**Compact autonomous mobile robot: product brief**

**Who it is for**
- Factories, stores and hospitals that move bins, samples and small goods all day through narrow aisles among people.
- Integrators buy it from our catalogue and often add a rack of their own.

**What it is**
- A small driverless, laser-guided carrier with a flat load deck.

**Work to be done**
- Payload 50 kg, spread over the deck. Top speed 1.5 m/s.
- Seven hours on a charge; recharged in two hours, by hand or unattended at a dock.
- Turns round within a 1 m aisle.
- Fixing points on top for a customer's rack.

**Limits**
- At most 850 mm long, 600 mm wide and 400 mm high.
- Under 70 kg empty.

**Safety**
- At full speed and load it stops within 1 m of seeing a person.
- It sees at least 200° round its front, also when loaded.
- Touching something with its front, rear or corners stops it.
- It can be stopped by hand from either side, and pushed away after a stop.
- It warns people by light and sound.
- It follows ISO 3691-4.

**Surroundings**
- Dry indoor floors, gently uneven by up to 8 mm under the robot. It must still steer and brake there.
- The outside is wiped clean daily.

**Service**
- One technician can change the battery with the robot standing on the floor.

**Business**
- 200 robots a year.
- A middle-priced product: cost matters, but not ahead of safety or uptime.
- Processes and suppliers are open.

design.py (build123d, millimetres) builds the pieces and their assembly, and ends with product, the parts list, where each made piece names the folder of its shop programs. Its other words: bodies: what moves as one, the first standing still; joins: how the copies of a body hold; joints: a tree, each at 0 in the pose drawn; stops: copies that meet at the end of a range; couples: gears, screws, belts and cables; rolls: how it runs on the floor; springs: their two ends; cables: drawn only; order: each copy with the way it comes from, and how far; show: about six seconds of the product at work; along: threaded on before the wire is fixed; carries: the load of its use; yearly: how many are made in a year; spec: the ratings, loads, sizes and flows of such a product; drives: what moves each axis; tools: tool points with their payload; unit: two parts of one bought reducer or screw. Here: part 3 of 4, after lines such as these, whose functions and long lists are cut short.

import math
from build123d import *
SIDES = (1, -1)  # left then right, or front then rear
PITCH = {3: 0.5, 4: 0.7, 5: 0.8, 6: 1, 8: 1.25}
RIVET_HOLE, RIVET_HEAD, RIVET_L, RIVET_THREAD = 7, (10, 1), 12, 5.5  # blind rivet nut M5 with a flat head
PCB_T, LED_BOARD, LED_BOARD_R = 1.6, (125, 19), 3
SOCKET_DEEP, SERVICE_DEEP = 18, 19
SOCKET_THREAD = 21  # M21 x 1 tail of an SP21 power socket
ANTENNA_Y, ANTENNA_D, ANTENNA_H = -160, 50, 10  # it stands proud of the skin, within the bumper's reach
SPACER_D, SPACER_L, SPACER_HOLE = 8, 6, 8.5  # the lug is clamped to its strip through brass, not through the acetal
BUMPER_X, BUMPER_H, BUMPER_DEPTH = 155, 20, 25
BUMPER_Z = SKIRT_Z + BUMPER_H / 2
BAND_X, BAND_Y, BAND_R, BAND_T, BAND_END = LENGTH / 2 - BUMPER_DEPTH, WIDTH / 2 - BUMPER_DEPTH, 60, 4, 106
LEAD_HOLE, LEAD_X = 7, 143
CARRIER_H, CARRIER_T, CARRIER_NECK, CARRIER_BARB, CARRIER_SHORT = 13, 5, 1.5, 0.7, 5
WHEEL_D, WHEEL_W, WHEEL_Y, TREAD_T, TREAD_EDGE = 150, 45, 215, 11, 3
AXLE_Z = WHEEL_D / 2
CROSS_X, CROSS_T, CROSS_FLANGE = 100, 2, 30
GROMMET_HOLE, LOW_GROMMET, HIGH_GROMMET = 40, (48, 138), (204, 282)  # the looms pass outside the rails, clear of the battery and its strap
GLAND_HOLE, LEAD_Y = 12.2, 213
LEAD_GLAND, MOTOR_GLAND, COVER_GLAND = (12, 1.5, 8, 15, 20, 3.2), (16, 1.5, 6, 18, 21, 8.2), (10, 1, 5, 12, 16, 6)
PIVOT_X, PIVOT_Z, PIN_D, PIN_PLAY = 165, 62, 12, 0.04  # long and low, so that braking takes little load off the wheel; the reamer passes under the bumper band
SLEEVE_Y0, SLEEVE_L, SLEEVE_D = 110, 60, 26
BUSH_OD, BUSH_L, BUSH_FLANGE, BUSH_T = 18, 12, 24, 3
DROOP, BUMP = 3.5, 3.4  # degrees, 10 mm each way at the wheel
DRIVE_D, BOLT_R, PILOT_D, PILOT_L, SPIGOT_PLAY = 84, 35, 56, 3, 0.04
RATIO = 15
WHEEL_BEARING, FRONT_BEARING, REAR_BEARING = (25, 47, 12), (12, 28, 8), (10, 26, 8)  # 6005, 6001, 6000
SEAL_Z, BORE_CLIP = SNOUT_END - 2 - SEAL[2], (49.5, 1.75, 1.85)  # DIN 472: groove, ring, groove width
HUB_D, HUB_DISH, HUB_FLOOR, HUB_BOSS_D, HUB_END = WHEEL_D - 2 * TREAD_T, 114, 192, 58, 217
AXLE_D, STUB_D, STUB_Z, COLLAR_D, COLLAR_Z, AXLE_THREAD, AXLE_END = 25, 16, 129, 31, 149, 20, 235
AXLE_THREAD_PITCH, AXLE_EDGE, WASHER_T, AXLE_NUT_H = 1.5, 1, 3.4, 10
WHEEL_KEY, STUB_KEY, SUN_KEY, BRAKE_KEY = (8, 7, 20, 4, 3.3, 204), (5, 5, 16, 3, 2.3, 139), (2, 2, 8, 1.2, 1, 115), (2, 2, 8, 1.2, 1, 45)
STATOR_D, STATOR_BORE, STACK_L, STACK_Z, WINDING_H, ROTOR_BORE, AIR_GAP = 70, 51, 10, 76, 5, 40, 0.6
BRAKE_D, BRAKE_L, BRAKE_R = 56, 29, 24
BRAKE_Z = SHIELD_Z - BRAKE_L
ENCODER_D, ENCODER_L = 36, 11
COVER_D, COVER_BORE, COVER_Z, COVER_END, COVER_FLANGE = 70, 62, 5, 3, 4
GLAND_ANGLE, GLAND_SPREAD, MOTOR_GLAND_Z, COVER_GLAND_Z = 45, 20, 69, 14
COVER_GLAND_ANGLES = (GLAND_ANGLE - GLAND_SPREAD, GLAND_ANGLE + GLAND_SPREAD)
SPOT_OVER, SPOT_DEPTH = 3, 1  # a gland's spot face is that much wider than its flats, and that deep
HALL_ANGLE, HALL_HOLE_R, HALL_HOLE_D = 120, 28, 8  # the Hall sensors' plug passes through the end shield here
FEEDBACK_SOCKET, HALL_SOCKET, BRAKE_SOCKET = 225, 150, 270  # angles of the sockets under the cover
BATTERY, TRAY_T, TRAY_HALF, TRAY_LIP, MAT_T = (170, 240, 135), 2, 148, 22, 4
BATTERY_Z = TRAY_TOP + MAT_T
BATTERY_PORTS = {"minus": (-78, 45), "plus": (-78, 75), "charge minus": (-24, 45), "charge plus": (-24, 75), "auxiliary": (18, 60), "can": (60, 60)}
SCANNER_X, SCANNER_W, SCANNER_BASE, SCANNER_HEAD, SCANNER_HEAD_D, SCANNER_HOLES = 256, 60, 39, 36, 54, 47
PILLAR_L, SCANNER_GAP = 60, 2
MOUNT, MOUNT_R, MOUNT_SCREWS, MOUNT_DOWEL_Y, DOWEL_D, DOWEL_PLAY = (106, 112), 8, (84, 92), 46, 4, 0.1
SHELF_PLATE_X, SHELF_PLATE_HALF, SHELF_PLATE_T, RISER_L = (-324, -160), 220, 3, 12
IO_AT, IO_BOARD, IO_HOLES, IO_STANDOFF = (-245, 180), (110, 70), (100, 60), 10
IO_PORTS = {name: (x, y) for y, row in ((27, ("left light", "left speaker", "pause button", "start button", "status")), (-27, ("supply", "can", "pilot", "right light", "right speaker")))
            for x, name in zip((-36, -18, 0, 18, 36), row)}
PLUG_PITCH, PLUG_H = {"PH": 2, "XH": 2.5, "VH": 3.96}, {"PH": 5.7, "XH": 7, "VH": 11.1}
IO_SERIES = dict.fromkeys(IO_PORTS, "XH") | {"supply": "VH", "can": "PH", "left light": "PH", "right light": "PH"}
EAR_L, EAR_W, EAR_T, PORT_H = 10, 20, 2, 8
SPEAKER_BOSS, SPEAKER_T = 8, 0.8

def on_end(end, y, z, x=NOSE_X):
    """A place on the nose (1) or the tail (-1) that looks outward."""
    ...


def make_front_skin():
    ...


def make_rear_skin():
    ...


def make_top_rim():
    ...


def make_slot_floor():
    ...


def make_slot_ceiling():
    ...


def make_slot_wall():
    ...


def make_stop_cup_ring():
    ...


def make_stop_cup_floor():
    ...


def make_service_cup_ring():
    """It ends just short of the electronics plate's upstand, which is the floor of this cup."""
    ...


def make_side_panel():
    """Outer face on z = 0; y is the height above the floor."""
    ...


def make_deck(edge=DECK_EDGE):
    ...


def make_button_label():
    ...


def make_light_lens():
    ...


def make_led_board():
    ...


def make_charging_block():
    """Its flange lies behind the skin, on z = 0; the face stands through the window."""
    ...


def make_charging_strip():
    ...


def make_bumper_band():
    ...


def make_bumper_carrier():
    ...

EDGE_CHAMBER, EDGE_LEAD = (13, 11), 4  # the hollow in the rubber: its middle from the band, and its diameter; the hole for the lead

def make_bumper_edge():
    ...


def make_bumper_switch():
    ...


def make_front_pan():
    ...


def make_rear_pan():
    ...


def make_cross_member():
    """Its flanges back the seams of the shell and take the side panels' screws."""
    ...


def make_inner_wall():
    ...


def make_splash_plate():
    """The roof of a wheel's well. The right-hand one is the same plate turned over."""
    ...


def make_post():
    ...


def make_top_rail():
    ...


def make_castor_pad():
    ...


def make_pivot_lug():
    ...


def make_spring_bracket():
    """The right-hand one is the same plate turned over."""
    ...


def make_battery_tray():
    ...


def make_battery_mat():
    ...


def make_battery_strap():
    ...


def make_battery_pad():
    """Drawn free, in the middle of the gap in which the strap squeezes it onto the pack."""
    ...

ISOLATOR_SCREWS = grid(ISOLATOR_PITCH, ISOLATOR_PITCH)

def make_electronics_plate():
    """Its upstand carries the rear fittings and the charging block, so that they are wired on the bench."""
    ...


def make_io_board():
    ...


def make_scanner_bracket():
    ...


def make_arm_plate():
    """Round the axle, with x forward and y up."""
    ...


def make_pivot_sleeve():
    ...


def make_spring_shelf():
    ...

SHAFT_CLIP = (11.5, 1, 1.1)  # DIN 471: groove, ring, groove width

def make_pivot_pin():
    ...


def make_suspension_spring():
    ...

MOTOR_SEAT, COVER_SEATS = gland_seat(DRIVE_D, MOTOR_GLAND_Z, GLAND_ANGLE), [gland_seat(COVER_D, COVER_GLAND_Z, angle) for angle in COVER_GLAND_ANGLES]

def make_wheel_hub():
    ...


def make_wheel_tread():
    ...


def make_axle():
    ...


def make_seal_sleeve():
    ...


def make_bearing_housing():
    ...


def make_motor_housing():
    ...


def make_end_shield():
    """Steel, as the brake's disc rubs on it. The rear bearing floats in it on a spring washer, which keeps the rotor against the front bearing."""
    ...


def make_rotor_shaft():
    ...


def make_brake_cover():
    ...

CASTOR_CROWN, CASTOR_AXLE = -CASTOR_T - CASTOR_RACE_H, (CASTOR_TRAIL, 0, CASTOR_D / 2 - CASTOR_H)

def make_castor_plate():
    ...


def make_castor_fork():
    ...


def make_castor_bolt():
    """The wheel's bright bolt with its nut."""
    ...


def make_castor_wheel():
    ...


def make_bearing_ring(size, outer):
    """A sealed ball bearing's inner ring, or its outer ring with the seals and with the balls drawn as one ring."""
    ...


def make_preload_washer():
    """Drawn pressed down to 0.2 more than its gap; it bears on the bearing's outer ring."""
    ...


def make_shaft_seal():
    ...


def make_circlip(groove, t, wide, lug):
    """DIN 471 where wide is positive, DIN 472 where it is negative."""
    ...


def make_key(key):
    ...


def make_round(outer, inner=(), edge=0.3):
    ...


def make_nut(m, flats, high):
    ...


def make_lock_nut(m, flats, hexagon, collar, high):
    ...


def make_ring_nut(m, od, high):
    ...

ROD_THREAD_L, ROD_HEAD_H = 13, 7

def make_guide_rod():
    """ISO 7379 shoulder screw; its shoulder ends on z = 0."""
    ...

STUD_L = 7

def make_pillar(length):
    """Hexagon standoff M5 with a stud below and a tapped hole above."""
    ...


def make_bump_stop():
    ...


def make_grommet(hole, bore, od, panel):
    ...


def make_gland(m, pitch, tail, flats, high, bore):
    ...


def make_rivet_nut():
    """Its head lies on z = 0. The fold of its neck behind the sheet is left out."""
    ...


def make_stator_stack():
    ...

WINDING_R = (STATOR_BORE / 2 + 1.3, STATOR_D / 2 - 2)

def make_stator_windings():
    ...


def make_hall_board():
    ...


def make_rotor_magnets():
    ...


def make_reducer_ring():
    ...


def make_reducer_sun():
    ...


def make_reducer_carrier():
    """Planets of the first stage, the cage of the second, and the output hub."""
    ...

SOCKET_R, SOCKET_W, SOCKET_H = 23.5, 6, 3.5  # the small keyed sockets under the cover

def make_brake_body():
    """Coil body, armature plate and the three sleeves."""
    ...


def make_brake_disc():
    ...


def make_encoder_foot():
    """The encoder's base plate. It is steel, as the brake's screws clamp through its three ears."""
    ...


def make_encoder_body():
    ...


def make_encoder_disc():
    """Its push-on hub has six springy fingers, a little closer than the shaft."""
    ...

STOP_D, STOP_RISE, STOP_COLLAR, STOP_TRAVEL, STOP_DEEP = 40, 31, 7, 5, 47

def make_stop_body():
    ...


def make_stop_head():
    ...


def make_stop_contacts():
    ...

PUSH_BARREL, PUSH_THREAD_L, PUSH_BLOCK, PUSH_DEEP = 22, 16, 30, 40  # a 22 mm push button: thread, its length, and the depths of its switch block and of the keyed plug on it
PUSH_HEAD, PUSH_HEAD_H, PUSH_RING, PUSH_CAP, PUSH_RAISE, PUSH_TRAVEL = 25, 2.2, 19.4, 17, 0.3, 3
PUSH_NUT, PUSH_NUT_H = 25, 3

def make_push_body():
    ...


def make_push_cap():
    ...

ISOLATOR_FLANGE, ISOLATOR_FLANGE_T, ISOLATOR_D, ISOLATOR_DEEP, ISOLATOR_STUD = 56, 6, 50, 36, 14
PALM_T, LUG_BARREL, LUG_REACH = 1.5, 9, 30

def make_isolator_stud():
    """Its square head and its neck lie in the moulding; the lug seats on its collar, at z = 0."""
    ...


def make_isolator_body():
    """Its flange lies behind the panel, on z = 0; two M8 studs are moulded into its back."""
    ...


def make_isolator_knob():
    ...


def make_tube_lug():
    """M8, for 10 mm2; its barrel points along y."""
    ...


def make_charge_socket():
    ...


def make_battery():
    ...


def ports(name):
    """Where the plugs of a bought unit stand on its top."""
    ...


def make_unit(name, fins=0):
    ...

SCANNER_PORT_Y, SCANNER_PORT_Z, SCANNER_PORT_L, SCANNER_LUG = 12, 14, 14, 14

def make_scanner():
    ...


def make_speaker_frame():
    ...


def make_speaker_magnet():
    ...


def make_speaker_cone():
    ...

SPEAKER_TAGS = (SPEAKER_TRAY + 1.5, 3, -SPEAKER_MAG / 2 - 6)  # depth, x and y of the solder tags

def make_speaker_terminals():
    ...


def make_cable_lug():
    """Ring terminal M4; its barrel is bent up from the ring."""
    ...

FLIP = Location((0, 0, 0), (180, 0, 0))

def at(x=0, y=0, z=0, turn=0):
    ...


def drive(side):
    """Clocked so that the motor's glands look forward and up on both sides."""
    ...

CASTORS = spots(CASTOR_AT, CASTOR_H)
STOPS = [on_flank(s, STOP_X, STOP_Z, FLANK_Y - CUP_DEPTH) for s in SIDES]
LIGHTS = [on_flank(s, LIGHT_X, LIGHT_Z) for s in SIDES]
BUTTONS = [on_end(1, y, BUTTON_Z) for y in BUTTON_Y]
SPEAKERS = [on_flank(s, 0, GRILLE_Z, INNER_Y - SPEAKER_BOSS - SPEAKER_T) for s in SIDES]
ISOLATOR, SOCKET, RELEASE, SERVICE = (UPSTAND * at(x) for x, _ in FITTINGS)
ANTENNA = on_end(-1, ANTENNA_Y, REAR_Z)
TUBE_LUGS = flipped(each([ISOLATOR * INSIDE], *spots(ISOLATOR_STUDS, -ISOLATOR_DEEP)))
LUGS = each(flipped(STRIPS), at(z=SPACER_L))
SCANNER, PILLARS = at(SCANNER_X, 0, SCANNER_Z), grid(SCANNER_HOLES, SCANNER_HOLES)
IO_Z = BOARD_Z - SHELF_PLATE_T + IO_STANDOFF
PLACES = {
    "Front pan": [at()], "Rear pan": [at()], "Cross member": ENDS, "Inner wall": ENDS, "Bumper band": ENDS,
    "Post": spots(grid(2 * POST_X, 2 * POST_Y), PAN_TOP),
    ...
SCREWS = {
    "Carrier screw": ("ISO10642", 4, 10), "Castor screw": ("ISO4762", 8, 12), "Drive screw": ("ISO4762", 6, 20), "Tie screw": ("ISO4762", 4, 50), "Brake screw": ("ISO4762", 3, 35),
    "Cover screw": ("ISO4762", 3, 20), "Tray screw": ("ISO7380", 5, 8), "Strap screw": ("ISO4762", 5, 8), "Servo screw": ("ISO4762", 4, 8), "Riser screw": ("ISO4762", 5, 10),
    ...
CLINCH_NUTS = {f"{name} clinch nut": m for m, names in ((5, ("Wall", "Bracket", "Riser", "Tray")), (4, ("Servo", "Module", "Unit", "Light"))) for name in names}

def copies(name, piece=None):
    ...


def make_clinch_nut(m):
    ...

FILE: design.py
if __name__ == "__main__":
    assembly = Compound(children=[
        *copies("Front pan", make_front_pan()),  # Front pan
        *copies("Rear pan", make_rear_pan()),  # Rear pan
        *copies("Cross member", make_cross_member()),  # Cross member
        *copies("Inner wall", make_inner_wall()),  # Inner wall
        *copies("Bumper band", make_bumper_band()),  # Bumper band
        *copies("Post", make_post()),  # Post
        *copies("Top rail", make_top_rail()),  # Top rail
        *copies("Castor pad", make_castor_pad()),  # Castor pad
        *copies("Pivot lug", make_pivot_lug()),  # Pivot lug
        *copies("Pin screw"),  # Pin screw
        *copies("Spring bracket", make_spring_bracket()),  # Spring bracket
        *copies("Splash plate", make_splash_plate()),  # Splash plate
        *copies("Panel rivet nut", make_rivet_nut()),  # Panel rivet nut
        *copies("Shell rivet nut", make_rivet_nut()),  # Shell rivet nut
        *copies("Wall clinch nut", make_clinch_nut(5)),  # Wall clinch nut
        *copies("Servo clinch nut", make_clinch_nut(4)),  # Servo clinch nut
        *copies("Bracket clinch nut", make_clinch_nut(5)),  # Bracket clinch nut
        *copies("Riser clinch nut", make_clinch_nut(5)),  # Riser clinch nut
        *copies("Module clinch nut", make_clinch_nut(4)),  # Module clinch nut
        *copies("Grommet", make_grommet(GROMMET_HOLE, 32, 48, CROSS_T)),  # Grommet
        *copies("Lead gland", make_gland(*LEAD_GLAND)),  # Lead gland
        *copies("Gland nut", make_nut(12, 17, 4)),  # Gland nut
        *copies("Lead bush", make_round([(LEAD_HOLE + 0.5, -BAND_T, 0), (LEAD_HOLE + 2, 0, 0.8)], [(4.5, -BAND_T, 0.8)])),  # Lead bush
        *copies("Bump stop", make_bump_stop()),  # Bump stop
        *copies("Bump stop nut", make_lock_nut(6, 10, 5.2, 9.4, 7)),  # Bump stop nut
        *copies("Bumper carrier", make_bumper_carrier()),  # Bumper carrier
        *copies("Carrier screw"),  # Carrier screw
        *copies("Bumper edge", make_bumper_edge()),  # Bumper edge
        *copies("Bumper switch", make_bumper_switch()),  # Bumper switch
        *copies("Castor plate", make_castor_plate()),  # Castor plate
        *copies("Castor fork", make_castor_fork()),  # Castor fork
        *copies("Castor wheel", make_castor_wheel()),  # Castor wheel
        *copies("Castor bolt", make_castor_bolt()),  # Castor bolt
        *copies("Castor screw"),  # Castor screw
        *copies("Arm plate", make_arm_plate()),  # Arm plate
        *copies("Pivot sleeve", make_pivot_sleeve()),  # Pivot sleeve
        *copies("Spring shelf", make_spring_shelf()),  # Spring shelf
        *copies("Pivot bush", make_round([(BUSH_OD + 0.03, BUSH_T - BUSH_L, 0), (BUSH_FLANGE, 0, BUSH_T)], [(PIN_D, BUSH_T - BUSH_L, BUSH_T)])),  # Pivot bush
        *copies("Pivot pin", make_pivot_pin()),  # Pivot pin
        *copies("Pin circlip", make_circlip(*SHAFT_CLIP[:2], 1.8, 3.3)),  # Pin circlip
        *copies("Suspension spring", make_suspension_spring()),  # Suspension spring
        *copies("Guide rod", make_guide_rod()),  # Guide rod
        *copies("Rod nut", make_nut(8, 13, 6.8)),  # Rod nut
        *copies("Drive screw"),  # Drive screw
        *copies("Bearing housing", make_bearing_housing()),  # Bearing housing
        *copies("Axle", make_axle()),  # Axle
        *copies("Seal sleeve", make_seal_sleeve()),  # Seal sleeve
        *copies("Wheel hub", make_wheel_hub()),  # Wheel hub
        *copies("Wheel tread", make_wheel_tread()),  # Wheel tread
        *copies("Reducer ring", make_reducer_ring()),  # Reducer ring
        *copies("Reducer carrier", make_reducer_carrier()),  # Reducer carrier
        *copies("Reducer sun", make_reducer_sun()),  # Reducer sun
        *copies("Motor housing", make_motor_housing()),  # Motor housing
        *copies("Rotor shaft", make_rotor_shaft()),  # Rotor shaft
        *copies("End shield", make_end_shield()),  # End shield
        *copies("Brake body", make_brake_body()),  # Brake body
        *copies("Brake disc", make_brake_disc()),  # Brake disc
        *copies("Encoder foot", make_encoder_foot()),  # Encoder foot

        *copies("Encoder body", make_encoder_body()),  # Encoder body
        *copies("Encoder disc", make_encoder_disc()),  # Encoder disc
        *copies("Brake cover", make_brake_cover()),  # Brake cover
        *copies("Wheel bearing inner ring", make_bearing_ring(WHEEL_BEARING, outer=False)),  # Wheel bearing inner ring
        *copies("Front bearing inner ring", make_bearing_ring(FRONT_BEARING, outer=False)),  # Front bearing inner ring
        *copies("Rear bearing inner ring", make_bearing_ring(REAR_BEARING, outer=False)),  # Rear bearing inner ring
        *copies("Wheel bearing outer ring", make_bearing_ring(WHEEL_BEARING, outer=True)),  # Wheel bearing outer ring
        *copies("Front bearing outer ring", make_bearing_ring(FRONT_BEARING, outer=True)),  # Front bearing outer ring
        *copies("Rear bearing outer ring", make_bearing_ring(REAR_BEARING, outer=True)),  # Rear bearing outer ring
        *copies("Preload washer", make_preload_washer()),  # Preload washer
        *copies("Shaft seal", make_shaft_seal()),  # Shaft seal
        *copies("Bearing circlip", make_circlip(*BORE_CLIP[:2], -4, -6.4)),  # Bearing circlip
        *copies("Wheel key", make_key(WHEEL_KEY)),  # Wheel key
        *copies("Stub key", make_key(STUB_KEY)),  # Stub key
        *copies("Sun key", make_key(SUN_KEY)),  # Sun key
        *copies("Brake key", make_key(BRAKE_KEY)),  # Brake key
        *copies("Axle washer", make_round([(39, 0, WASHER_T)], [(21.4, 0, WASHER_T)])),  # Axle washer
        *copies("Axle nut", make_nut(AXLE_THREAD, 30, AXLE_NUT_H)),  # Axle nut
        *copies("Tie screw"),  # Tie screw
        *copies("Stator stack", make_stator_stack()),  # Stator stack
        *copies("Stator windings", make_stator_windings()),  # Stator windings
        *copies("Hall board", make_hall_board()),  # Hall board
        *copies("Rotor magnets", make_rotor_magnets()),  # Rotor magnets
        *copies("Brake screw"),  # Brake screw
        *copies("Cover screw"),  # Cover screw
        *copies("Motor gland", make_gland(*MOTOR_GLAND)),  # Motor gland
        *copies("Cover gland", make_gland(*COVER_GLAND)),  # Cover gland
        *copies("Battery tray", make_battery_tray()),  # Battery tray
        *copies("Tray screw"),  # Tray screw
        *copies("Battery mat", make_battery_mat()),  # Battery mat
        *copies("Battery", make_battery()),  # Battery
        *copies("Tray clinch nut", make_clinch_nut(5)),  # Tray clinch nut
        *copies("Battery strap", make_battery_strap()),  # Battery strap
        *copies("Battery pad", make_battery_pad()),  # Battery pad
        *copies("Strap screw"),  # Strap screw
        *copies("Servo drive", make_unit("Servo drive", fins=10)),  # Servo drive
        *copies("Servo screw"),  # Servo screw
        *copies("Charge module", make_unit("Charge module")),  # Charge module
        *copies("Module screw"),  # Module screw
        *copies("Riser", make_pillar(RISER_L)),  # Riser
        *copies("Electronics plate", make_electronics_plate()),  # Electronics plate
        *copies("Riser screw"),  # Riser screw
        *copies("Controller", make_unit("Controller", fins=12)),  # Controller
        *copies("Safety relay", make_unit("Safety relay")),  # Safety relay
        *copies("Converter", make_unit("Converter", fins=7)),  # Converter
        *copies("Wireless client", make_unit("Wireless client")),  # Wireless client
        *copies("Contactor", make_unit("Contactor")),  # Contactor
        *copies("Precharge module", make_unit("Precharge module")),  # Precharge module
        *copies("Brake relay", make_unit("Brake relay")),  # Brake relay
        *copies("Fuse holder", make_unit("Fuse holder")),  # Fuse holder
        *copies("Distribution block", make_unit("Distribution block")),  # Distribution block
        *copies("Unit clinch nut", make_clinch_nut(4)),  # Unit clinch nut
        *copies("Unit screw"),  # Unit screw
        *copies("Board standoff", make_round([(4.2, 0, IO_STANDOFF)], [(3, 0, IO_STANDOFF)], 0.05)),  # Board standoff
        *copies("IO board", make_io_board()),  # IO board
        *copies("Board screw"),  # Board screw
        *copies("Scanner bracket", make_scanner_bracket()),  # Scanner bracket
        *copies("Bracket dowel", make_round([(DOWEL_D, 0, 10)])),  # Bracket dowel
        *copies("Bracket screw"),  # Bracket screw
        *copies("Scanner pillar", make_pillar(PILLAR_L)),  # Scanner pillar
        *copies("Laser scanner", make_scanner()),  # Laser scanner
        *copies("Scanner screw"),  # Scanner screw
        *copies("Front skin", make_front_skin()),  # Front skin
        *copies("Rear skin", make_rear_skin()),  # Rear skin
        *copies("Top rim", make_top_rim()),  # Top rim
        *copies("Slot floor", make_slot_floor()),  # Slot floor
        *copies("Slot wall", make_slot_wall()),  # Slot wall
        *copies("Slot ceiling", make_slot_ceiling()),  # Slot ceiling
        *copies("Push button body", make_push_body()),  # Push button body
        *copies("Push button cap", make_push_cap()),  # Push button cap
        *copies("Push button nut", make_nut(PUSH_BARREL, PUSH_NUT, PUSH_NUT_H)),  # Push button nut
        *copies("Button label", make_button_label()),  # Button label
        *copies("Stop cup ring", make_stop_cup_ring()),  # Stop cup ring
        *copies("Stop cup floor", make_stop_cup_floor()),  # Stop cup floor
        *copies("Stop button body", make_stop_body()),  # Stop button body
        *copies("Stop button head", make_stop_head()),  # Stop button head
        *copies("Stop button nut", make_ring_nut(22, 29, 6)),  # Stop button nut
        *copies("Stop button contacts", make_stop_contacts()),  # Stop button contacts
        *copies("Light lens", make_light_lens()),  # Light lens
        *copies("LED board", make_led_board()),  # LED board
        *copies("Light screw"),  # Light screw
        *copies("Light clinch nut", make_clinch_nut(4)),  # Light clinch nut
        *copies("Service cup ring", make_service_cup_ring()),  # Service cup ring
        *copies("Isolator body", make_isolator_body()),  # Isolator body
        *copies("Isolator knob", make_isolator_knob()),  # Isolator knob
        *copies("Isolator stud", make_isolator_stud()),  # Isolator stud
        *copies("Isolator screw"),  # Isolator screw
        *copies("Tube lug", make_tube_lug()),  # Tube lug
        *copies("Stud nut", make_nut(8, 13, 6.8)),  # Stud nut
        *copies("Release button body", make_push_body()),  # Release button body
        *copies("Release button cap", make_push_cap()),  # Release button cap
        *copies("Release button nut", make_nut(PUSH_BARREL, PUSH_NUT, PUSH_NUT_H)),  # Release button nut
        *copies("Charging socket", make_charge_socket()),  # Charging socket
        *copies("Socket nut", make_ring_nut(SOCKET_THREAD, 28, 4)),  # Socket nut
        *copies("Service port", make_round([(8, -SERVICE_DEEP, -15), (16, -15, 0), (20, 0, 4)], [(12, -5, 4)])),  # Service port
        *copies("Service port nut", make_ring_nut(16, 23, 4)),  # Service port nut
        *copies("Antenna", make_round([(6, -SERVICE_DEEP, -12), (16, -12, 0), (ANTENNA_D, 0, ANTENNA_H)], edge=2)),  # Antenna
        *copies("Antenna nut", make_ring_nut(16, 23, 4)),  # Antenna nut
        *copies("Charging block", make_charging_block()),  # Charging block
        *copies("Block screw"),  # Block screw
        *copies("Upstand screw"),  # Upstand screw
        *copies("Charging strip", make_charging_strip()),  # Charging strip
        *copies("Strip screw"),  # Strip screw
        *copies("Lug spacer", make_round([(SPACER_D, 0, SPACER_L)], [(4.3, 0, SPACER_L)])),  # Lug spacer
        *copies("Cable lug", make_cable_lug()),  # Cable lug
        *copies("Lug screw"),  # Lug screw
        *copies("Shell screw"),  # Shell screw
        *copies("Side panel", make_side_panel()),  # Side panel
        *copies("Panel screw"),  # Panel screw
        *copies("Speaker frame", make_speaker_frame()),  # Speaker frame
        *copies("Speaker magnet", make_speaker_magnet()),  # Speaker magnet
        *copies("Speaker cone", make_speaker_cone()),  # Speaker cone
        *copies("Speaker terminals", make_speaker_terminals()),  # Speaker terminals
        *copies("Speaker boss", make_round([(8, 0, SPEAKER_BOSS)], [(4, 1.5, SPEAKER_BOSS)])),  # Speaker boss
        *copies("Speaker screw"),  # Speaker screw
        *copies("Deck", make_deck()),  # Deck
        *copies("Rim screw"),  # Rim screw
        *copies("Deck screw"),  # Deck screw
    ])


# ---------------------------------------------------------------- the harness
# Rails
#   25.6 V, 40 A: battery > fuse > isolator > distribution block, and back on the block's minus bar; 10 mm2.
#   25.6 V for the drives, 2 x 10 A, 2 x 30 A for two seconds: block > contactor > block > each servo drive; 4 mm2. Before the contactor closes, the
#   precharge module fills the drives' capacitors through 10 ohm: 2.6 A at most, for 0.3 s.
#   25.6 V for the brakes, 0.8 A: the pack's auxiliary outlet, 3 A fuse > brake relay. It is live with the isolator off or the main fuse blown.
#   The relay's economiser opens the brakes with 24 V and holds them with 12 V, also for the release button, so that the coils stay cool next to the encoders.
#   24 V for the logic, 4 A: block, 7.5 A fuse > converter > controller 1 A, wireless client 0.2 A, IO board 0.5 A, safety relay with the scanner and the coils 0.6 A.
#   Charging, 29.2 V, 20 A: rear socket (30 A) or outer strips > charge module, 25 A fuse > the pack's protection board; 4 mm2. The module's diodes leave pins and strips dead
#   when no charger is on them. The middle strip tells the IO board that the robot has docked.
#   5 V and 3.3 V are made on the IO board; each servo drive makes its encoder's 5 V.
# Drives
#   Left and right motor, 30 A at the peak: the stator's own cable, 3 x 2.5 mm2, through a gland to a keyed 60 A plug on its servo drive, whose chopper takes the
#   braking current that the battery doesn't.
#   Encoder and Hall sensors: that drive's feedback input, by the feedback cable. Brake (0.4 A to open, 0.2 A to hold): the brake relay, by a lead of its own. Both come through
#   glands in the cover, and are plugged in with a loop that lets the cover be drawn off.
#   CAN: controller > left drive > right drive, controller > IO board, controller > battery.
# Stops
#   Both stop buttons (two channels each), both bumper edges and the scanner's two protective outputs go to the safety relay. The drives then slow down at 2 m/s2,
#   which the treads' grip bears with the full load. After 0.8 s, or at once if the speed doesn't fall, the relay takes their torque off (two STO channels each),
#   drops the contactor, and cuts both brake coils by the brake relay. The reset button works only once the contactor's mirror contact has closed.
#   At 1.5 m/s the protective field reaches 1 m: 0.23 m to answer and 0.56 m to stop. No sensor looks behind, so the relay watches the encoders and allows
#   0.15 m/s in reverse, from which an edge stops the robot in 13 mm. While reset is held, it creeps off a pressed edge.
#   The brake release button opens both brakes and keeps the torque off, whatever has stopped the robot, so that it can be pushed. The controller shuts down
#   with a tenth of the charge left for this.
# Sensors and signals
#   Scanner, wireless client and service port: Ethernet to the controller. Start and pause buttons, the relay's status, light bars and speakers: the IO board. There is no fan.
#   Five leads go to the rear shell, and come off by hand with the deck lifted: the stop buttons' clip-on contacts, and the plugs of the light bars and the antenna.
# Cables that run together are tied into looms; the ties are left out
MOTOR, MAIN, BRANCH, ETHERNET, CORD, LEAD = 8, 7, 5, 5, 4, 3  # diameters
BEND = 3.6  # radius of a bend, in diameters
ARMS, BRAKE_ARCH = ("left arm", "right arm"), (5, 146)
RED, DARK, GREY, BLUE, YELLOW, ORANGE, VIOLET, GREEN = (f"{colour} rubber" for colour in ("#c0281e", "black", "#8a8c8e", "#2a5fb0", "#d9b81c", "#e0701a", "#6a3f96", "#2f8a48"))


def port(name, plug, k=0):
    return PLACES[name][k] * at(*ports(name)[plug])


def behind(place, depth, x=0, y=0):
    return place * at(x, y, -depth) * FLIP


def battery(plug):
    y, z = BATTERY_PORTS[plug]
    return on_end(-1, y, BATTERY_Z + z, BATTERY[0] / 2 + PORT_H)


def io(plug):
    return at(*IO_AT, IO_Z + PCB_T + PLUG_H[IO_SERIES[plug]]) * at(*IO_PORTS[plug])


def strip(k):
    return LUGS[k] * at(8, 0, PORT_H)


def stud(k):
    return TUBE_LUGS[k] * Location((0, LUG_REACH, LUG_BARREL / 2), (-90, 0, 0))


def scanner(side):
    return SCANNER * on_end(-1, side * SCANNER_PORT_Y, SCANNER_PORT_Z, SCANNER_W / 2 + SCANNER_PORT_L)


def bumper(end):
    return on_end(-end, BAND_Y + EDGE_CHAMBER[0], BUMPER_Z, 1 - BUMPER_X - CARRIER_SHORT)


def cable(d, finish, start, way, end):
    """From one terminal to another in straight runs with round bends. way names each run's axis and where it ends; an axis alone runs until it is in line with the end."""
    corners = [start.position]
    for run in way.split():
        corner, axis = list(corners[-1]), "xyz".index(run[0])
        corner[axis] = float(run[1:] or list(end.position)[axis])
        corners.append(Vector(corner))
    ways = [(b - a).normalized() for a, b in zip(corners, corners[1:])]
    points = [(corners[0], ways[0])]
    for corner, before, after in zip(corners[1:], ways, ways[1:]):
        points += [(corner - before * BEND * d, before), (corner + after * BEND * d, after)]
    points.append((corners[-1], ways[-1]))
    return {"d": d, "finish": finish, "through": [station("chassis", *point) for point in points]}


def station(body, place, way):
    return [body, [round(v, 2) + 0 for v in place], [round(v, 3) + 0 for v in Vector(way).normalized()]]


def cover_gland(k, lead):
    """Which of a cover's two glands a lead takes: the feedback cable leaves by the lower one."""
    return (k == 0) == (lead == "feedback")


def low_grommet(k, lead):
    """Where a drive's lead passes the cross member."""
    end, across, up = {"motor": (1, 6, 3), "feedback": (1, -8, -4), "brake": (-1, -6, 9)}[lead]
    return on_end(end, SIDES[k] * (LOW_GROMMET[0] + across), LOW_GROMMET[1] + up, CROSS_X)


def drive_cable(k, lead, start, way):
    """To a gland on the swing arm. It lies loose in the low grommet, and its bends give the 9 mm that the gland moves."""
    d, finish = {"motor": (MOTOR, ORANGE), "feedback": (BRANCH, GREEN), "brake": (CORD, DARK)}[lead]
    seat, (_, _, tail, _, high, _) = (MOTOR_SEAT, MOTOR_GLAND) if lead == "motor" else (COVER_SEATS[cover_gland(k, lead)], COVER_GLAND)
    line, seat = cable(d, finish, start, way, low_grommet(k, lead)), drive(SIDES[k]) * seat
    if lead == "brake":  # it comes from behind, and arches down to its gland under the battery tray
        line["through"].append(station(ARMS[k], (BRAKE_ARCH[0], SIDES[k] * COVER_GLAND_Z, BRAKE_ARCH[1]), (1, 0, 0)))
    line["through"] += [station(ARMS[k], (seat * at(z=z)).position, -seat.z_axis.direction) for z in (high, -tail)]
    return line


def inner_leads(k):
    """Inside a drive: the phases, the feedback and brake leads with their loops, and the Hall sensors' lead. Points are (radius, angle, z), ways (outward, round, along)."""
    frame, inward, back = drive(SIDES[k]), (-1, 0, 0), (0, 0, -1)
    power, signal = DRIVE_D / 2 - SPOT_DEPTH - MOTOR_GLAND[2], COVER_D / 2 - SPOT_DEPTH - COVER_GLAND[2]
    laced, turn = STACK_Z - WINDING_H - 1.4, -SIDES[k]
    feedback, brake = (COVER_GLAND_ANGLES[cover_gland(k, lead)] for lead in ("feedback", "brake"))

    def round_from(start, r, z, way, end):
        """From a gland in one arc onto the radius r, and on that way round the axis to the angle end."""
        lead_in = math.degrees(math.atan((start[0] ** 2 - r ** 2) / (2 * start[0] * r)))
        sweep = (way * (end - start[1]) - lead_in) % 360
        count = math.ceil(sweep / 60)
        return [(start, inward), *[((r, start[1] + way * (lead_in + sweep * j / count), z), (0, way, 0)) for j in range(count + 1)]]

    def phase(way, aside, drop, rise, end):
        """A lead of the stator lies round the shaft for a spare length, and rises to the end turns between two angles from the gland."""
        spare = round_from((power, GLAND_ANGLE + way * aside, laced - drop), WINDING_R[0] - 1, laced - 1.6 * drop, way, GLAND_ANGLE + way * rise)
        return [*spare, ((WINDING_R[0] + 1.5, GLAND_ANGLE + way * end, laced), (0, way, 0))]

    leads = [(2.8, RED, phase(-1, 2.5, 0, 22, 52)), (2.8, YELLOW, phase(1, 2.5, 0, 22, 52)), (2.8, BLUE, phase(-1, 0, 2.8, 75, 130)),
             (2.5, GREY, round_from((signal, feedback, COVER_GLAND_Z), SOCKET_R - 2.5, BRAKE_Z - ENCODER_L + SOCKET_H / 2, turn, FEEDBACK_SOCKET - 8 * turn)),
             (2, DARK, round_from((signal, brake, COVER_GLAND_Z), SOCKET_R - 0.5, COVER_GLAND_Z + 1, turn, BRAKE_SOCKET - 7.5 * turn)),
             (1.2, GREY, [((BRAKE_D / 2 + 1.5, HALL_ANGLE, laced + 0.2), back), ((BRAKE_D / 2 + 1.5, HALL_ANGLE, BRAKE_Z + 2), back), ((SOCKET_R - 1, HALL_SOCKET - 7.5, BRAKE_Z - 3), (0, 1, 0))])]

    def placed(point, way):
        spoke = frame * at(turn=point[1]) * at(point[0], 0, point[2])
        return station(ARMS[k], spoke.position, (spoke * at(*way)).position - spoke.position)

    return [{"d": d, "finish": finish, "through": [placed(*point) for point in points]} for d, finish, points in leads]


CABLES = [
    # Main circuit
    cable(MAIN, RED, battery("plus"), "x y-24 z186 y z", port("Fuse holder", "in")),
    cable(MAIN, RED, port("Fuse holder", "out"), "z198 y-156 x y z", stud(0)),
    cable(MAIN, RED, stud(1), "z", port("Distribution block", "plus in")),
    cable(MAIN, DARK, battery("minus"), "x z270 y18 z198 y z", port("Distribution block", "minus in")),
    cable(MAIN, RED, port("Distribution block", "plus contactor"), "z210 y-162 x y z", port("Contactor", "in")),
    cable(MAIN, RED, port("Contactor", "out"), "z210 y x z", port("Distribution block", "drive in")),
    cable(LEAD, RED, port("Distribution block", "plus precharge"), "z168 y z192 x z", port("Precharge module", "in")),
    cable(LEAD, RED, port("Precharge module", "out"), "z192 y-162 z168 y-138 x y z", port("Distribution block", "drive precharge")),
    # Drives
    drive_cable(0, "motor", port("Servo drive", "motor", 0), "z204 x216 z y144 x132 y x"),
    drive_cable(0, "feedback", port("Servo drive", "feedback", 0), "z174 x120 y84 z y x"),
    drive_cable(1, "motor", port("Servo drive", "motor", 1), "z204 x216 z y6 x132 y x"),
    drive_cable(1, "feedback", port("Servo drive", "feedback", 1), "z174 x120 z y x"),
    cable(BRANCH, RED, port("Distribution block", "drive right"), "z180 x-132 y-198 z276 x132 z180 y x z", port("Servo drive", "plus", 1)),
    cable(BRANCH, DARK, port("Distribution block", "minus right"), "z270 y-204 x y z", port("Servo drive", "minus", 1)),
    cable(BRANCH, RED, port("Distribution block", "drive left"), "z174 x-132 y-210 z276 x y z", port("Servo drive", "plus", 0)),
    cable(BRANCH, DARK, port("Distribution block", "minus left"), "z192 x-210 y-114 z282 y-204 x y z", port("Servo drive", "minus", 0)),
    # Brakes
    cable(CORD, GREY, battery("auxiliary"), "x-126 y-18 x z192 y z", port("Brake relay", "battery")),
    drive_cable(0, "brake", port("Brake relay", "left brake"), "z192 x-180 y-48 x-138 y z x"),
    drive_cable(1, "brake", port("Brake relay", "right brake"), "z186 x-168 y z x"),
    cable(CORD, YELLOW, behind(RELEASE, PUSH_DEEP), "x-258 y6 z186 y x z", port("Brake relay", "release")),
    cable(CORD, YELLOW, port("Safety relay", "brakes"), "z210 x-282 y x z", port("Brake relay", "safety")),
    # Charging
    cable(CORD, RED, behind(SOCKET, SOCKET_DEEP, 5), "x y z", port("Charge module", "socket plus")),
    cable(CORD, DARK, behind(SOCKET, SOCKET_DEEP, -5), "x-174 z168 y x z", port("Charge module", "socket minus")),
    cable(CORD, RED, strip(0), "x-288 y-54 z168 x y z", port("Charge module", "dock plus")),
    cable(CORD, DARK, strip(2), "x-294 y-48 x y z", port("Charge module", "dock minus")),
    cable(CORD, RED, port("Charge module", "plus"), "z y x", battery("charge plus")),
    cable(CORD, DARK, port("Charge module", "minus"), "z162 y-54 z y x", battery("charge minus")),
    cable(LEAD, GREY, strip(1), "x-276 y126 z174 x y z", io("pilot")),
    # Logic supply
    cable(LEAD, RED, port("Distribution block", "plus logic"), "z168 x-246 z192 y x z", port("Converter", "plus")),
    cable(LEAD, DARK, port("Distribution block", "minus logic"), "z174 x-324 y-174 x y z", port("Converter", "minus")),
    cable(CORD, GREY, port("Converter", "controller"), "z174 y-126 z204 y x z", port("Controller", "supply")),
    cable(CORD, GREY, port("Converter", "relay"), "z180 y-48 x z210 y z", port("Safety relay", "supply")),
    cable(CORD, GREY, port("Converter", "radio"), "z186 y-150 x y z", port("Wireless client", "supply")),
    cable(CORD, GREY, port("Converter", "io"), "z180 x-324 y x z", io("supply")),
    # Ethernet and radio
    cable(ETHERNET, BLUE, port("Controller", "scanner"), "z204 y162 x-168 z294 y204 x174 y156 z y x", scanner(1)),
    cable(ETHERNET, BLUE, port("Controller", "radio"), "z216 x y-30 z179 y z", port("Wireless client", "lan")),
    cable(ETHERNET, BLUE, port("Controller", "service"), "z198 y126 z y x", behind(SERVICE, SERVICE_DEEP)),
    cable(LEAD, DARK, port("Wireless client", "antenna"), "z186 x-228 y z x", behind(ANTENNA, SERVICE_DEEP)),
    # CAN
    cable(CORD, VIOLET, port("Controller", "drives"), "z198 y174 x-168 z282 y204 x y z", port("Servo drive", "can in", 0)),
    cable(CORD, VIOLET, port("Servo drive", "can out", 0), "z198 y x z", port("Servo drive", "can in", 1)),
    cable(CORD, VIOLET, port("Controller", "io"), "z204 x-228 y x z", io("can")),
    cable(CORD, VIOLET, port("Controller", "battery"), "z204 y z x", battery("can")),
    # Stop circuit
    cable(CORD, YELLOW, behind(STOPS[0], STOP_DEEP, 5, 14), "y z", port("Safety relay", "left stop")),
    cable(CORD, YELLOW, behind(STOPS[1], STOP_DEEP, 5, 14), "y-126 x y z", port("Safety relay", "right stop")),
    cable(LEAD, DARK, bumper(1), f"x{LEAD_X} y{LEAD_Y} z144 x108 y186 z246 y216 z282 x-204 y78 z210 x y z", port("Safety relay", "front edge")),
    cable(LEAD, DARK, bumper(-1), f"x{-LEAD_X} y{LEAD_Y} z162 x-270 y150 z222 y x z", port("Safety relay", "rear edge")),
    cable(CORD, YELLOW, port("Safety relay", "scanner"), "z282 y210 x192 y z x", scanner(-1)),
    cable(LEAD, YELLOW, port("Safety relay", "reset"), "z234 y66 x-126 z282 y192 x114 z252 y102 z x288 y x", behind(BUTTONS[1], PUSH_DEEP)),
    cable(CORD, YELLOW, port("Safety relay", "left drive"), "z270 y204 x y z", port("Servo drive", "safety", 0)),
    cable(CORD, YELLOW, port("Safety relay", "right drive"), "z276 x-132 y198 x132 z180 y x z", port("Servo drive", "safety", 1)),
    cable(CORD, YELLOW, port("Safety relay", "contactor"), "z216 x-234 y-42 x y z", port("Contactor", "coil")),
    cable(CORD, YELLOW, port("Safety relay", "mirror"), "z234 y-42 x-210 z204 x y z", port("Contactor", "mirror")),
    cable(CORD, YELLOW, port("Safety relay", "precharge"), "z204 y-42 z x z189 y z", port("Precharge module", "coil")),
    cable(LEAD, YELLOW, port("Safety relay", "status"), "z216 y144 z162 x y z", io("status")),
    # Buttons, lights and speakers
    cable(LEAD, GREY, io("start button"), "z162 x-162 y180 z276 y204 x180 y-78 z252 y z x", behind(BUTTONS[0], PUSH_DEEP)),
    cable(LEAD, GREY, io("pause button"), "z168 x-168 y180 z276 y210 x108 z252 y z x", behind(BUTTONS[2], PUSH_DEEP)),
    cable(LEAD, GREY, io("left light"), "z174 x y180 z y", behind(LIGHTS[0], PLUG_H["PH"])),
    cable(LEAD, GREY, io("right light"), "z y-210 x y", behind(LIGHTS[1], PLUG_H["PH"])),
    cable(LEAD, GREY, io("left speaker"), "z174 y174 x-162 z288 y210 x y186 z y", behind(SPEAKERS[0], *SPEAKER_TAGS)),
    cable(LEAD, GREY, io("right speaker"), "z162 x-108 y-192 z282 x-36 z x y", behind(SPEAKERS[1], *SPEAKER_TAGS)),
    *inner_leads(0), *inner_leads(1),
]


# ---------------------------------------------------------------- the product
X, Y, Z = Vector(1, 0, 0), Vector(0, 1, 0), Vector(0, 0, 1)
SIDE_NAMES = ("left", "right")
CASTOR_NAMES = ("front left", "front right", "rear left", "rear right")
WHITE, BLACK, FRAME_STEEL, SKIN_STEEL, ALU = "#ececea paint", "#161616 plastic", "mild steel S235", "steel DC01", "aluminium 6061-T6"


def every(*names):
    return [f"{name}-{k + 1}" for name in names for k in range(len(PLACES[name]))]


def share(k, *names, of=2):
    """The copies that belong to side or end k."""
    return [copy for name in names for copy in every(name)[k * len(PLACES[name]) // of:(k + 1) * len(PLACES[name]) // of]]


def thread(male, d, z0, z1, pitch=None, x=0, y=0):
    return {"male": male, "d": d, "pitch": pitch or PITCH[d], "from": [x, y, z0], "to": [x, y, z1]}


def made(name, material, finish, **more):
    return {name: {"folder": name.lower().replace(" ", "_"), "material": material, "finish": finish, **more}}


def unit(sold_as, *parts):
    """A bought unit; each part is (name, material, finish, grams, its threads)."""
    return {name: {"bought": sold_as, "material": material, "finish": finish, "grams": grams, **({"threads": threads} if threads else {})} for name, material, finish, grams, *threads in parts}


def panel_device(sold_as, body, nut, material, finish, grams, m, pitch, deep, nut_high, *more):
    return unit(sold_as, (body, material, finish, grams, thread(True, m, -deep, 0, pitch)), (nut, "PA6", "grey plastic", 4, thread(False, m, -nut_high, 0, pitch)), *more)


def push_button(name, action):
    return unit(f"stainless push button 22 mm with keyed plug, {action}, flush, 5 A, lit 24 V", (f"{name} body", "stainless steel 304", "#8d8b86 steel", 32, thread(True, PUSH_BARREL, -PUSH_THREAD_L, 0, 1)),
                (f"{name} cap", "stainless steel 304", "#7d7b76 steel", 4.8), (f"{name} nut", "nickel brass", "nickel", 5, thread(False, PUSH_BARREL, 0, PUSH_NUT_H, 1)))


def gland_thread(m, pitch, tail, *_):
    return thread(True, m, -tail, 0, pitch)


PIECES = {}

for entry in [
    *[made(name, FRAME_STEEL, WHITE) for name in ("Front pan", "Rear pan", "Cross member", "Inner wall", "Bumper band", "Post", "Top rail", "Castor pad", "Pivot lug", "Spring bracket", "Top rim")],
    *[made(name, SKIN_STEEL, WHITE) for name in ("Front skin", "Rear skin", "Slot floor", "Slot wall", "Slot ceiling", "Stop cup ring", "Stop cup floor", "Service cup ring", "Side panel", "Splash plate")],
    *[made(name, FRAME_STEEL, "black paint") for name in ("Arm plate", "Pivot sleeve", "Spring shelf")],
    *[made(name, SKIN_STEEL, "zinc steel") for name in ("Battery tray", "Battery strap")],
    *[made(name, ALU, "#1c1c1e anodised aluminium") for name in ("Wheel hub", "Motor housing", "Brake cover")],
    *[made(name, ALU, "aluminium") for name in ("Bearing housing", "Scanner bracket")],
    *[made(name, "steel C45", "steel") for name in ("Rotor shaft", "Seal sleeve")],
    *[made(name, "steel C45", "blackened steel") for name in ("Pivot pin", "End shield", "Axle")],
    made("Deck", ALU, "#3d3a39 anodised aluminium"), made("Bumper carrier", "aluminium 6063-T6", "aluminium"), made("Electronics plate", "aluminium 5052-H32", "aluminium"),
    made("Wheel tread", "rubber NR", "black rubber"),
    made("Battery mat", "rubber EPDM", "black rubber"), made("Battery pad", "foam", "dark grey foam"), made("Suspension spring", "spring steel", "zinc steel"),
    made("Button label", "PET", "#e2b21c plastic"), made("Light lens", "acrylic", "#f4f3ea plastic"),
    made("LED board", "FR4", "white"), made("IO board", "FR4", "green"),
    made("Charging block", "acetal (POM)", BLACK), made("Charging strip", "copper", "nickel"),

    {name: {"bought": f"{standard} M{m}x{length}", "finish": "stainless steel"} for name, (standard, m, length) in SCREWS.items()},
    {name: {"bought": f"CLINCH M{m}"} for name, m in CLINCH_NUTS.items()},
    {f"{name} bearing {ring} ring": {"bought": f"BEARING {size}"} for name, size in (("Wheel", 6005), ("Front", 6001), ("Rear", 6000)) for ring in ("inner", "outer")},
    {"Board standoff": {"bought": f"STANDOFF M3x{IO_STANDOFF}"}, "Bracket dowel": {"bought": "ISO2338 4x10"}, "Rod nut": {"bought": "ISO4032 M8"}, "Bump stop nut": {"bought": "ISO7040 M6"},
     "Stud nut": {"bought": "ISO4032 M8"}, "Axle nut": {"bought": f"ISO4035 M{AXLE_THREAD}x{AXLE_THREAD_PITCH}"}},
    unit("wedge-locking washer pair DIN 25201-4 M20, wide, 21.4 x 39 x 3.4", ("Axle washer", "steel C45", "zinc steel", 21)),
    *[unit("blind rivet nut M5, flat head, sheet 0.5-3, steel", (f"{name} rivet nut", "zinc steel", "zinc steel", 1.96, thread(False, 5, -RIVET_L, RIVET_THREAD - RIVET_L))) for name in ("Panel", "Shell")],
    *[unit(f"parallel key DIN6885 A {b} x {h} x {length}, steel C45", (name, "steel C45", "bright steel", round(b * h * length * 0.0072, 1)))
      for name, (b, h, length, *_) in (("Wheel key", WHEEL_KEY), ("Stub key", STUB_KEY), ("Sun key", SUN_KEY), ("Brake key", BRAKE_KEY))],
    unit("shaft circlip DIN 471 12 x 1, groove 11.5 x 1.1", ("Pin circlip", "spring steel", "blackened spring steel", 0.5)),
    unit("bore circlip DIN 472 47 x 1.75, groove 49.5 x 1.85", ("Bearing circlip", "spring steel", "blackened spring steel", 6.5)),
    unit("flanged sintered bush 12 x 18 x 12, flange 24 x 3", ("Pivot bush", "sintered bronze SINT-A50, oil-soaked", "bronze", 15)),
    unit("bearing preload spring washer 25.5 x 20 x 0.3, 2.5 high when free", ("Preload washer", "spring steel", "blackened spring steel", 0.5)),
    unit("rotary shaft seal 30 x 40 x 7, type A, nbr", ("Shaft seal", "rubber", "black rubber", 9)),
    unit("shoulder screw ISO 7379 10 x 90, M8", ("Guide rod", "alloy steel 42CrMo4", "blackened steel", 70, thread(True, 8, -ROD_THREAD_L, 0))),
    unit("rubber foot with stud 20 x 10, M6 x 15, 17 kg", ("Bump stop", "rubber", "black rubber", 8.5, thread(True, 6, 0, 15))),
    unit("rubber grommet for a 40 mm hole, 40 x 32, 2 mm panel", ("Grommet", "rubber", "black rubber", 7)),
    unit("cable gland M12 x 1.5 for thin cable, 2 to 5 mm, nylon, with locknut", ("Lead gland", "PA6", BLACK, 4, gland_thread(*LEAD_GLAND)), ("Gland nut", "PA6", BLACK, 1, thread(False, 12, 0, 4, 1.5))),
    unit("push-in cable bush for a 7 mm hole, bore 4.5, rubber", ("Lead bush", "rubber", "black rubber", 0.2)),
    *[unit(f"hexagon standoff M5 x {length}, male-female, 8 across flats, steel", (name, "free-cutting steel 11SMnPb30", "zinc steel", grams, thread(True, 5, -STUD_L, 0), thread(False, 5, length - 9, length)))
      for name, length, grams in (("Riser", RISER_L, 5), ("Scanner pillar", PILLAR_L, 26))],
    unit("tapped weld stud ISO 13918 IT M4 x 8", ("Speaker boss", "mild steel S235", "copper", 2.5, thread(False, 4, 1.5, SPEAKER_BOSS))),
    unit("round brass spacer M4 x 6, bore 4.3, outside 8, tinned", ("Lug spacer", "brass", "tin", 1.8)),
    unit("ring terminal M4, 6 mm2, angled", ("Cable lug", "copper", "tin", 2)),
    unit("tube cable lug M8, 10 mm2", ("Tube lug", "copper", "tin", 7)),
    unit("swivel castor, top plate 77 x 67, 75 x 25 polyurethane, 25 trail, 75 kg", ("Castor plate", "zinc steel", "black paint", 153), ("Castor fork", "zinc steel", "black paint", 180),
         ("Castor bolt", "zinc steel", "zinc steel", 7), ("Castor wheel", "TPE", "black rubber", 87)),
    unit("safety contact edge 20 x 25, EPDM, 8k2 end resistor, supplied bent", ("Bumper edge", "rubber EPDM", "#222224 rubber", 300), ("Bumper switch", "TPE", "yellow plastic", 50)),

    unit(f"planetary reducer {RATIO}:1, two stages, 84 x 36, 20 N m, 40 N m peak", ("Reducer ring", "alloy steel 42CrMo4", "blackened steel", 780),
         ("Reducer carrier", "case-hardening steel 16MnCr5", "steel", 300), ("Reducer sun", "case-hardening steel 16MnCr5", "steel", 14)),
    unit("frameless torque motor 70 x 10, bore 40, 0.75 N m, 2.1 N m peak, Hall sensors, wound for 24 V 200 W, 14 A, 3500 rpm, with its 2.5 mm2 cable", ("Stator stack", "laminated silicon steel", "steel", 89),
         ("Stator windings", "copper, potted", "copper", 103), ("Hall board", "FR4", "green", 3), ("Rotor magnets", "steel ring with neodymium magnets", "nickel", 72)),
    unit("spring-applied brake 1 N m, 24 V 9 W, bore 8, 56 x 29", ("Brake body", "mild steel S235", "zinc steel", 305), ("Brake disc", "steel hub, aluminium disc with linings", "dark grey plastic", 25)),
    unit("optical kit encoder 36 mm on a steel base plate, bore 8, push-on hub, 2500 lines, 5 V", ("Encoder foot", "steel DC01", "zinc steel", 14),
         ("Encoder body", "PBT-GF30", BLACK, 15), ("Encoder disc", "PC", "clear", 1.5)),
    unit("brass cable gland M16 x 1.5, cable 5 to 9 mm, IP68", ("Motor gland", "brass", "nickel", 25.6, gland_thread(*MOTOR_GLAND))),
    unit("miniature brass cable gland M10 x 1, cable 4 to 6 mm", ("Cover gland", "brass", "nickel", 9, gland_thread(*COVER_GLAND))),

    unit("lithium iron phosphate battery 25.6 V 30 Ah, 80 A peak, with protection board (BMS), thermistor, handle and an auxiliary outlet fused 3 A", ("Battery", "ABS", "#1f4f9a plastic", 7800)),
    unit("servo drive 24 V, 15 A, 30 A peak, CAN, two STO channels, encoder output, braking chopper with resistor, 60 A plugs", ("Servo drive", ALU, "#30343a paint", 320)),
    unit("navigation controller 24 V 25 W, with inertial sensor, Ethernet and CAN", ("Controller", ALU, "#44484e paint", 620)),
    unit("configurable safety relay 24 V 5 W, with stop, edge and OSSD inputs, speed monitor and delayed outputs", ("Safety relay", "PA6", "#e8c21a plastic", 320)),
    unit("DC-DC converter 18-36 V to 24 V, 100 W, fused outputs", ("Converter", ALU, "aluminium", 170)),
    unit("wireless client 24 V 4 W, 2.4 and 5 GHz", ("Wireless client", ALU, "#30343a paint", 90)),
    unit("DC contactor 80 A with mirror contact, coil 24 V 3 W with suppressor", ("Contactor", "PBT-GF30", BLACK, 190)),
    unit("precharge module, relay 24 V 0.5 W with a 10 ohm resistor", ("Precharge module", "PBT-GF30", BLACK, 35)),
    unit("brake relay module 24 V 1 W, two force-guided contacts in series, coil economiser (24 V for 0.2 s, then 12 V), release input, suppressors", ("Brake relay", "PA6", "#e8c21a plastic", 55)),
    unit("MIDI fuse holder with fuse 40 A 32 V", ("Fuse holder", "PBT-GF30", "#b8281e plastic", 45)),
    unit("terminal distribution block, three bars, 100 A, lever clamps, with 7.5 A fuses in the logic and precharge ways", ("Distribution block", "PA6", "grey plastic", 180)),
    unit("charge input module 30 V 20 A, two inputs with ideal diodes, 25 A fuse", ("Charge module", ALU, "#30343a paint", 130)),
    unit("safety laser scanner 2D, 270 degrees, 25 m, protective field 3 m, two OSSD outputs, 24 V 4 W, Ethernet", ("Laser scanner", "PC", "#101012 plastic", 250)),
    unit("full-range loudspeaker 102 x 102 x 37, 8 ohm, 15 W", ("Speaker frame", "zinc steel", "blackened steel", 167), ("Speaker magnet", "hard ferrite", "black ferrite", 99),
         ("Speaker cone", "paper", "black paper", 5.2), ("Speaker terminals", "tinned brass on fibre board", "tin", 0.5)),
    push_button("Push button", "momentary"), push_button("Release button", "latching"),
    panel_device("emergency stop switch, low profile, flat 40 mm head, for a 22 mm hole, twist release, 2 NC", "Stop button body", "Stop button nut", "PA6", "#c8201c plastic", 14, 22, 1.5, 9, 6,
                 ("Stop button head", "PA6", "#c8201c plastic", 14), ("Stop button contacts", "PA6", "grey plastic", 28)),
    unit("battery isolator switch 48 V 100 A, flange 56 x 56, two M8 studs, with detent",
         ("Isolator body", "PBT-GF30", BLACK, 115, *[thread(False, 4, -ISOLATOR_FLANGE_T, 0, x=x, y=y) for x, y in ISOLATOR_SCREWS]),
         ("Isolator stud", "copper", "tin", 18, thread(True, 8, 0, ISOLATOR_STUD)), ("Isolator knob", "PA6", "#c8201c plastic", 10)),
    panel_device("circular power connector SP21, panel socket with rear nut, 2 pins of 3 mm for 4 mm2, 30 A", "Charging socket", "Socket nut", "PA6", BLACK, 14, SOCKET_THREAD, 1, 12, 4),
    panel_device("circular connector M12 D, 4 pins, panel, front mount", "Service port", "Service port nut", "brass", "nickel", 21, 16, 1.5, 15, 4),
    panel_device("low puck antenna 50 mm, 2.4 and 5 GHz, M16 stud", "Antenna", "Antenna nut", "ABS", BLACK, 40, 16, 1.5, 12, 4),
]:
    PIECES.update(entry)
for name in ("Grommet", "Speaker cone", "Preload washer", "Encoder disc"):
    PIECES[name]["flexible"] = True
PIECES["Axle"]["threads"] = [thread(True, AXLE_THREAD, HUB_END + 2, AXLE_END, AXLE_THREAD_PITCH)]

ARM_PIECES = ("Arm plate", "Pivot sleeve", "Spring shelf", "Pivot bush", "Drive screw", "Bearing housing", "Wheel bearing outer ring", "Shaft seal", "Bearing circlip", "Reducer ring", "Tie screw",
              "Motor housing", "Stator stack", "Stator windings", "Hall board", "Front bearing outer ring", "Rear bearing outer ring", "Preload washer", "End shield", "Brake body", "Encoder foot", "Encoder body", "Brake screw",
              "Brake cover", "Cover screw", "Motor gland", "Cover gland")
WHEEL_PIECES = ("Wheel hub", "Wheel tread", "Axle", "Seal sleeve", "Wheel bearing inner ring", "Wheel key", "Stub key", "Axle washer", "Axle nut", "Reducer carrier")
ROTOR_PIECES = ("Rotor shaft", "Rotor magnets", "Front bearing inner ring", "Rear bearing inner ring", "Sun key", "Brake key", "Reducer sun", "Brake disc", "Encoder disc")

BODIES, JOINTS = {"chassis": ["Front pan-1"]}, []


def moving(name, pieces, on, kind, place, axis, **more):
    BODIES[name] = pieces
    JOINTS.append({"name": name, "type": kind, "on": on, "moves": name, "at": list(place), "axis": list(axis), **more})


for k, (s, side) in enumerate(zip(SIDES, SIDE_NAMES)):
    moving(f"{side} arm", share(k, *ARM_PIECES), "chassis", "hinge", (PIVOT_X, s * (SLEEVE_Y0 + SLEEVE_L / 2), PIVOT_Z), Y, range=[-DROOP, BUMP])  # it droops where the floor falls away
    moving(f"{side} wheel", share(k, *WHEEL_PIECES), f"{side} arm", "hinge", (0, s * (WHEEL_Y - WHEEL_W / 2), AXLE_Z), Y)
    moving(f"{side} rotor", share(k, *ROTOR_PIECES), f"{side} arm", "hinge", (0, s * (STACK_Z + STACK_L / 2), AXLE_Z), Y)
    # It latches when pressed and is freed by a twist of its head; only the stroke is a joint
    moving(f"{side} stop button", share(k, "Stop button head"), "chassis", "slide", STOPS[k].position, Y * -s, range=[0, STOP_TRAVEL], holds_by=share(k, "Stop button head", "Stop button body"))
for k, name in enumerate(CASTOR_NAMES):
    moving(f"{name} swivel", share(k, "Castor fork", "Castor bolt", of=4), "chassis", "hinge", CASTORS[k].position, Z)
    moving(f"{name} castor", share(k, "Castor wheel", of=4), f"{name} swivel", "hinge", CASTORS[k].position + Vector(CASTOR_AXLE), Y)
moving("isolator", every("Isolator knob"), "chassis", "hinge", ISOLATOR.position, X, range=[0, 90], holds_by=every("Isolator knob", "Isolator body"))
moving("brake release", every("Release button cap"), "chassis", "slide", RELEASE.position, X, range=[0, PUSH_TRAVEL], holds_by=every("Release button cap", "Release button body"))
for name, cap, place in zip(("start", "reset", "pause"), every("Push button cap"), BUTTONS):
    moving(f"{name} button", [cap], "chassis", "slide", place.position, -X, range=[0, PUSH_TRAVEL])  # its own spring returns it


def joined(how, pieces, hosts):
    """Each copy of pieces to the copy of hosts on its own side or end."""
    ours, theirs = every(pieces), every(hosts) if isinstance(hosts, str) else hosts
    return [[copy, theirs[k * len(theirs) // len(ours)], how] for k, copy in enumerate(ours)]


PANS = every("Front pan", "Rear pan")
JOINS = [
    # Frame and arms are MIG welded in fixtures, the shells TIG welded and ground flush; the speakers' bosses are stud welded.
    *[join for name in ("Cross member", "Bumper band", "Post", "Castor pad") for join in joined("weld", name, PANS)], *joined("weld", "Pivot lug", "Front pan"),
    *[[tie, member, "weld"] for member in every("Cross member") for tie in every("Inner wall", "Splash plate", "Top rail")],
    *joined("weld", "Spring bracket", ["Cross member-2"]), *joined("weld", "Spring bracket", "Inner wall"), *joined("weld", "Post", every("Top rail") * 2),
    *joined("weld", "Pivot sleeve", "Arm plate"), *joined("weld", "Spring shelf", "Arm plate"),
    *[join for name in ("Slot floor", "Slot ceiling") for host in ("Slot wall", "Front skin") for join in joined("weld", name, host)],
    *joined("weld", "Top rim", every("Front skin", "Rear skin")), *joined("weld", "Stop cup ring", "Rear skin"), *joined("weld", "Stop cup floor", "Stop cup ring"),
    *joined("weld", "Service cup ring", "Rear skin"), *joined("weld", "Speaker boss", "Side panel"),
    *[join for name, host in (("Wall", "Inner wall"), ("Servo", "Front pan"), ("Bracket", "Front pan"), ("Riser", "Rear pan"), ("Module", "Rear pan"),
                              ("Tray", "Battery tray"), ("Light", "Rear skin"), ("Unit", "Electronics plate")) for join in joined("press", f"{name} clinch nut", host)],
    *joined("crimp", "Panel rivet nut", "Cross member"), *joined("crimp", "Shell rivet nut", PANS),
    *joined("press", "Board standoff", "Electronics plate"), *joined("press", "Bracket dowel", "Scanner bracket"),
    *joined("press", "Lead bush", "Bumper band"), *joined("press", "Pivot bush", "Pivot sleeve"), *joined("press", "Shaft seal", "Bearing housing"),
    *[join for name, shaft in (("Wheel", "Axle"), ("Front", "Rotor shaft"), ("Rear", "Rotor shaft")) for join in joined("press", f"{name} bearing inner ring", shaft)],
    *joined("press", "Wheel bearing outer ring", "Bearing housing"), *joined("press", "Front bearing outer ring", "Motor housing"), *joined("clamp", "Encoder disc", "Rotor shaft"),
    *joined("snap", "Pin circlip", "Pivot pin"), *joined("snap", "Bearing circlip", "Bearing housing"), *joined("snap", "Bumper edge", "Bumper carrier"),
    *joined("snap", "Stop button contacts", "Stop button body"), *joined("snap", "Grommet", "Cross member"),
    *joined("glue", "Stator stack", "Motor housing"), *joined("glue", "Rotor magnets", "Rotor shaft"), *joined("glue", "Battery pad", "Battery strap"),
    *joined("glue", "Button label", "Front skin"), *joined("glue", "Battery mat", "Battery tray"), *joined("overmould", "Wheel tread", "Wheel hub"),
]


def put(pieces, way=None, travel=40):
    return {"put": pieces, **({"from": [round(v, 4) for v in way], "travel": travel} if way else {})}


def group(name, *steps):
    return {"group": name, "steps": list(steps)}


def outward(name, travel=40, way=1, k=None):
    """Each copy (of side or end k) comes along its own z axis, as a screw does; those that come the same way share a step."""
    steps = {}
    for copy, place in zip(every(name), PLACES[name]):
        if k is None or copy in share(k, name):
            steps.setdefault(tuple(round(way * v, 3) + 0 for v in place.z_axis.direction), []).append(copy)
    return [put(pieces, along, travel) for along, pieces in steps.items()]


def clinched(copy, *nuts, k=None):
    """A sheet piece gets its nuts under the press, and is then welded in."""
    return [group(copy, put([copy]), *[step for name in nuts for step in outward(f"{name} clinch nut", 10, k=k)]), put([f"@{copy}"], -X)]


def swing_unit(k):
    side, out, inward = SIDE_NAMES[k], Y * SIDES[k], Y * -SIDES[k]
    crown = drive(SIDES[k]).x_axis.direction

    def own(*names):
        return share(k, *names)

    near, far = zip(own("Wheel bearing inner ring"), own("Wheel bearing outer ring"))
    return [
        group(f"{side} rotor", put(own("Rotor shaft")), put(own("Rotor magnets"), inward, 90), put(own("Sun key", "Brake key"), crown, 10)),
        group(f"{side} cover", put(own("Brake cover")), *outward("Cover gland", 20, k=k)),
        group(f"{side} motor", put(own("Motor housing")), put(own("Front bearing inner ring", "Front bearing outer ring"), inward, 60),
              put(own("Stator stack", "Stator windings", "Hall board"), inward, 50), *outward("Motor gland", 20, k=k), put([f"@{side} rotor"], inward, 80),
              put(own("Rear bearing inner ring", "Rear bearing outer ring"), inward, 60), put(own("Preload washer"), inward, 60), put(own("End shield"), inward, 60),
              put(own("Brake body", "Brake disc"), inward, 50), put(own("Encoder foot", "Encoder body", "Encoder disc"), inward, 20), put(own("Brake screw"), inward),
              put([f"@{side} cover"], inward, 50), put(own("Cover screw"), inward, 55)),
        group(f"{side} drive", put(own("Bearing housing")), put(own("Shaft seal"), inward, 60), put(list(far), inward, 50), put(list(near), inward), put(own("Bearing circlip"), inward, 20),
              put(own("Axle"), inward, 100), put(own("Seal sleeve"), out, 60), put(own("Wheel key"), crown, 40),
              {"put": own("Stub key"), "path": [list(crown * 4), list(inward * 30)]},
              put(own("Reducer ring", "Reducer carrier", "Reducer sun"), inward), put([f"@{side} motor"], inward), put(own("Tie screw"), out, 90)),
        group(f"{side} wheel", put(own("Wheel hub")), put(own("Wheel tread"), out, 50)),  # the tread is cured onto the hub in its mould, not slid on
        group(f"{side} swing unit", put(own("Arm plate")), put(own("Pivot sleeve"), inward, 30), put(own("Spring shelf"), inward, 20),
              put(own("Pivot bush")[:1], inward, 20), put(own("Pivot bush")[1:], out, 20), put([f"@{side} drive"], inward, 90), put(own("Drive screw"), out, 75),
              put([f"@{side} wheel"], out, 70), put(own("Axle washer"), out, 20), put(own("Axle nut"), out, 20), put(own("Suspension spring"), Z, 20)),
        put([f"@{side} swing unit"], -Z, 130), put(own("Pivot pin"), inward, 100), put(own("Pin circlip"), out, 8), put(own("Pin screw"), -Z, 12),
        put(own("Guide rod"), -Z, 120), put(own("Rod nut"), Z, 15),
    ]


def on_both_flanks(*steps):
    """steps: (pieces, 1 from outside or -1 from inside, travel)."""
    return [put(share(k, *names), Y * s * way, travel) for k, s in enumerate(SIDES) for names, way, travel in steps]


ORDER = [
    put(["Front pan-1"]), *outward("Servo clinch nut", 10), *outward("Bracket clinch nut", 10),
    put(["Cross member-1"], -X), *clinched("Inner wall-1", "Wall", k=0), *clinched("Inner wall-2", "Wall", k=1), put(["Cross member-2"], -X), *clinched("Rear pan-1", "Riser", "Module"),
    put(every("Spring bracket"), Z, 180), put(every("Splash plate"), Z, 180),
    put(every("Castor pad", "Pivot lug"), -Z), put(every("Bumper band"), -Z), put(every("Post"), Z, 220), put(every("Top rail"), Z),
    *outward("Shell rivet nut", 15), *outward("Panel rivet nut", 15), *outward("Grommet", 12), *outward("Lead bush", 8), *outward("Lead gland", 12), *outward("Gland nut", 12), put(every("Bump stop"), -Z), *outward("Bump stop nut", 20),
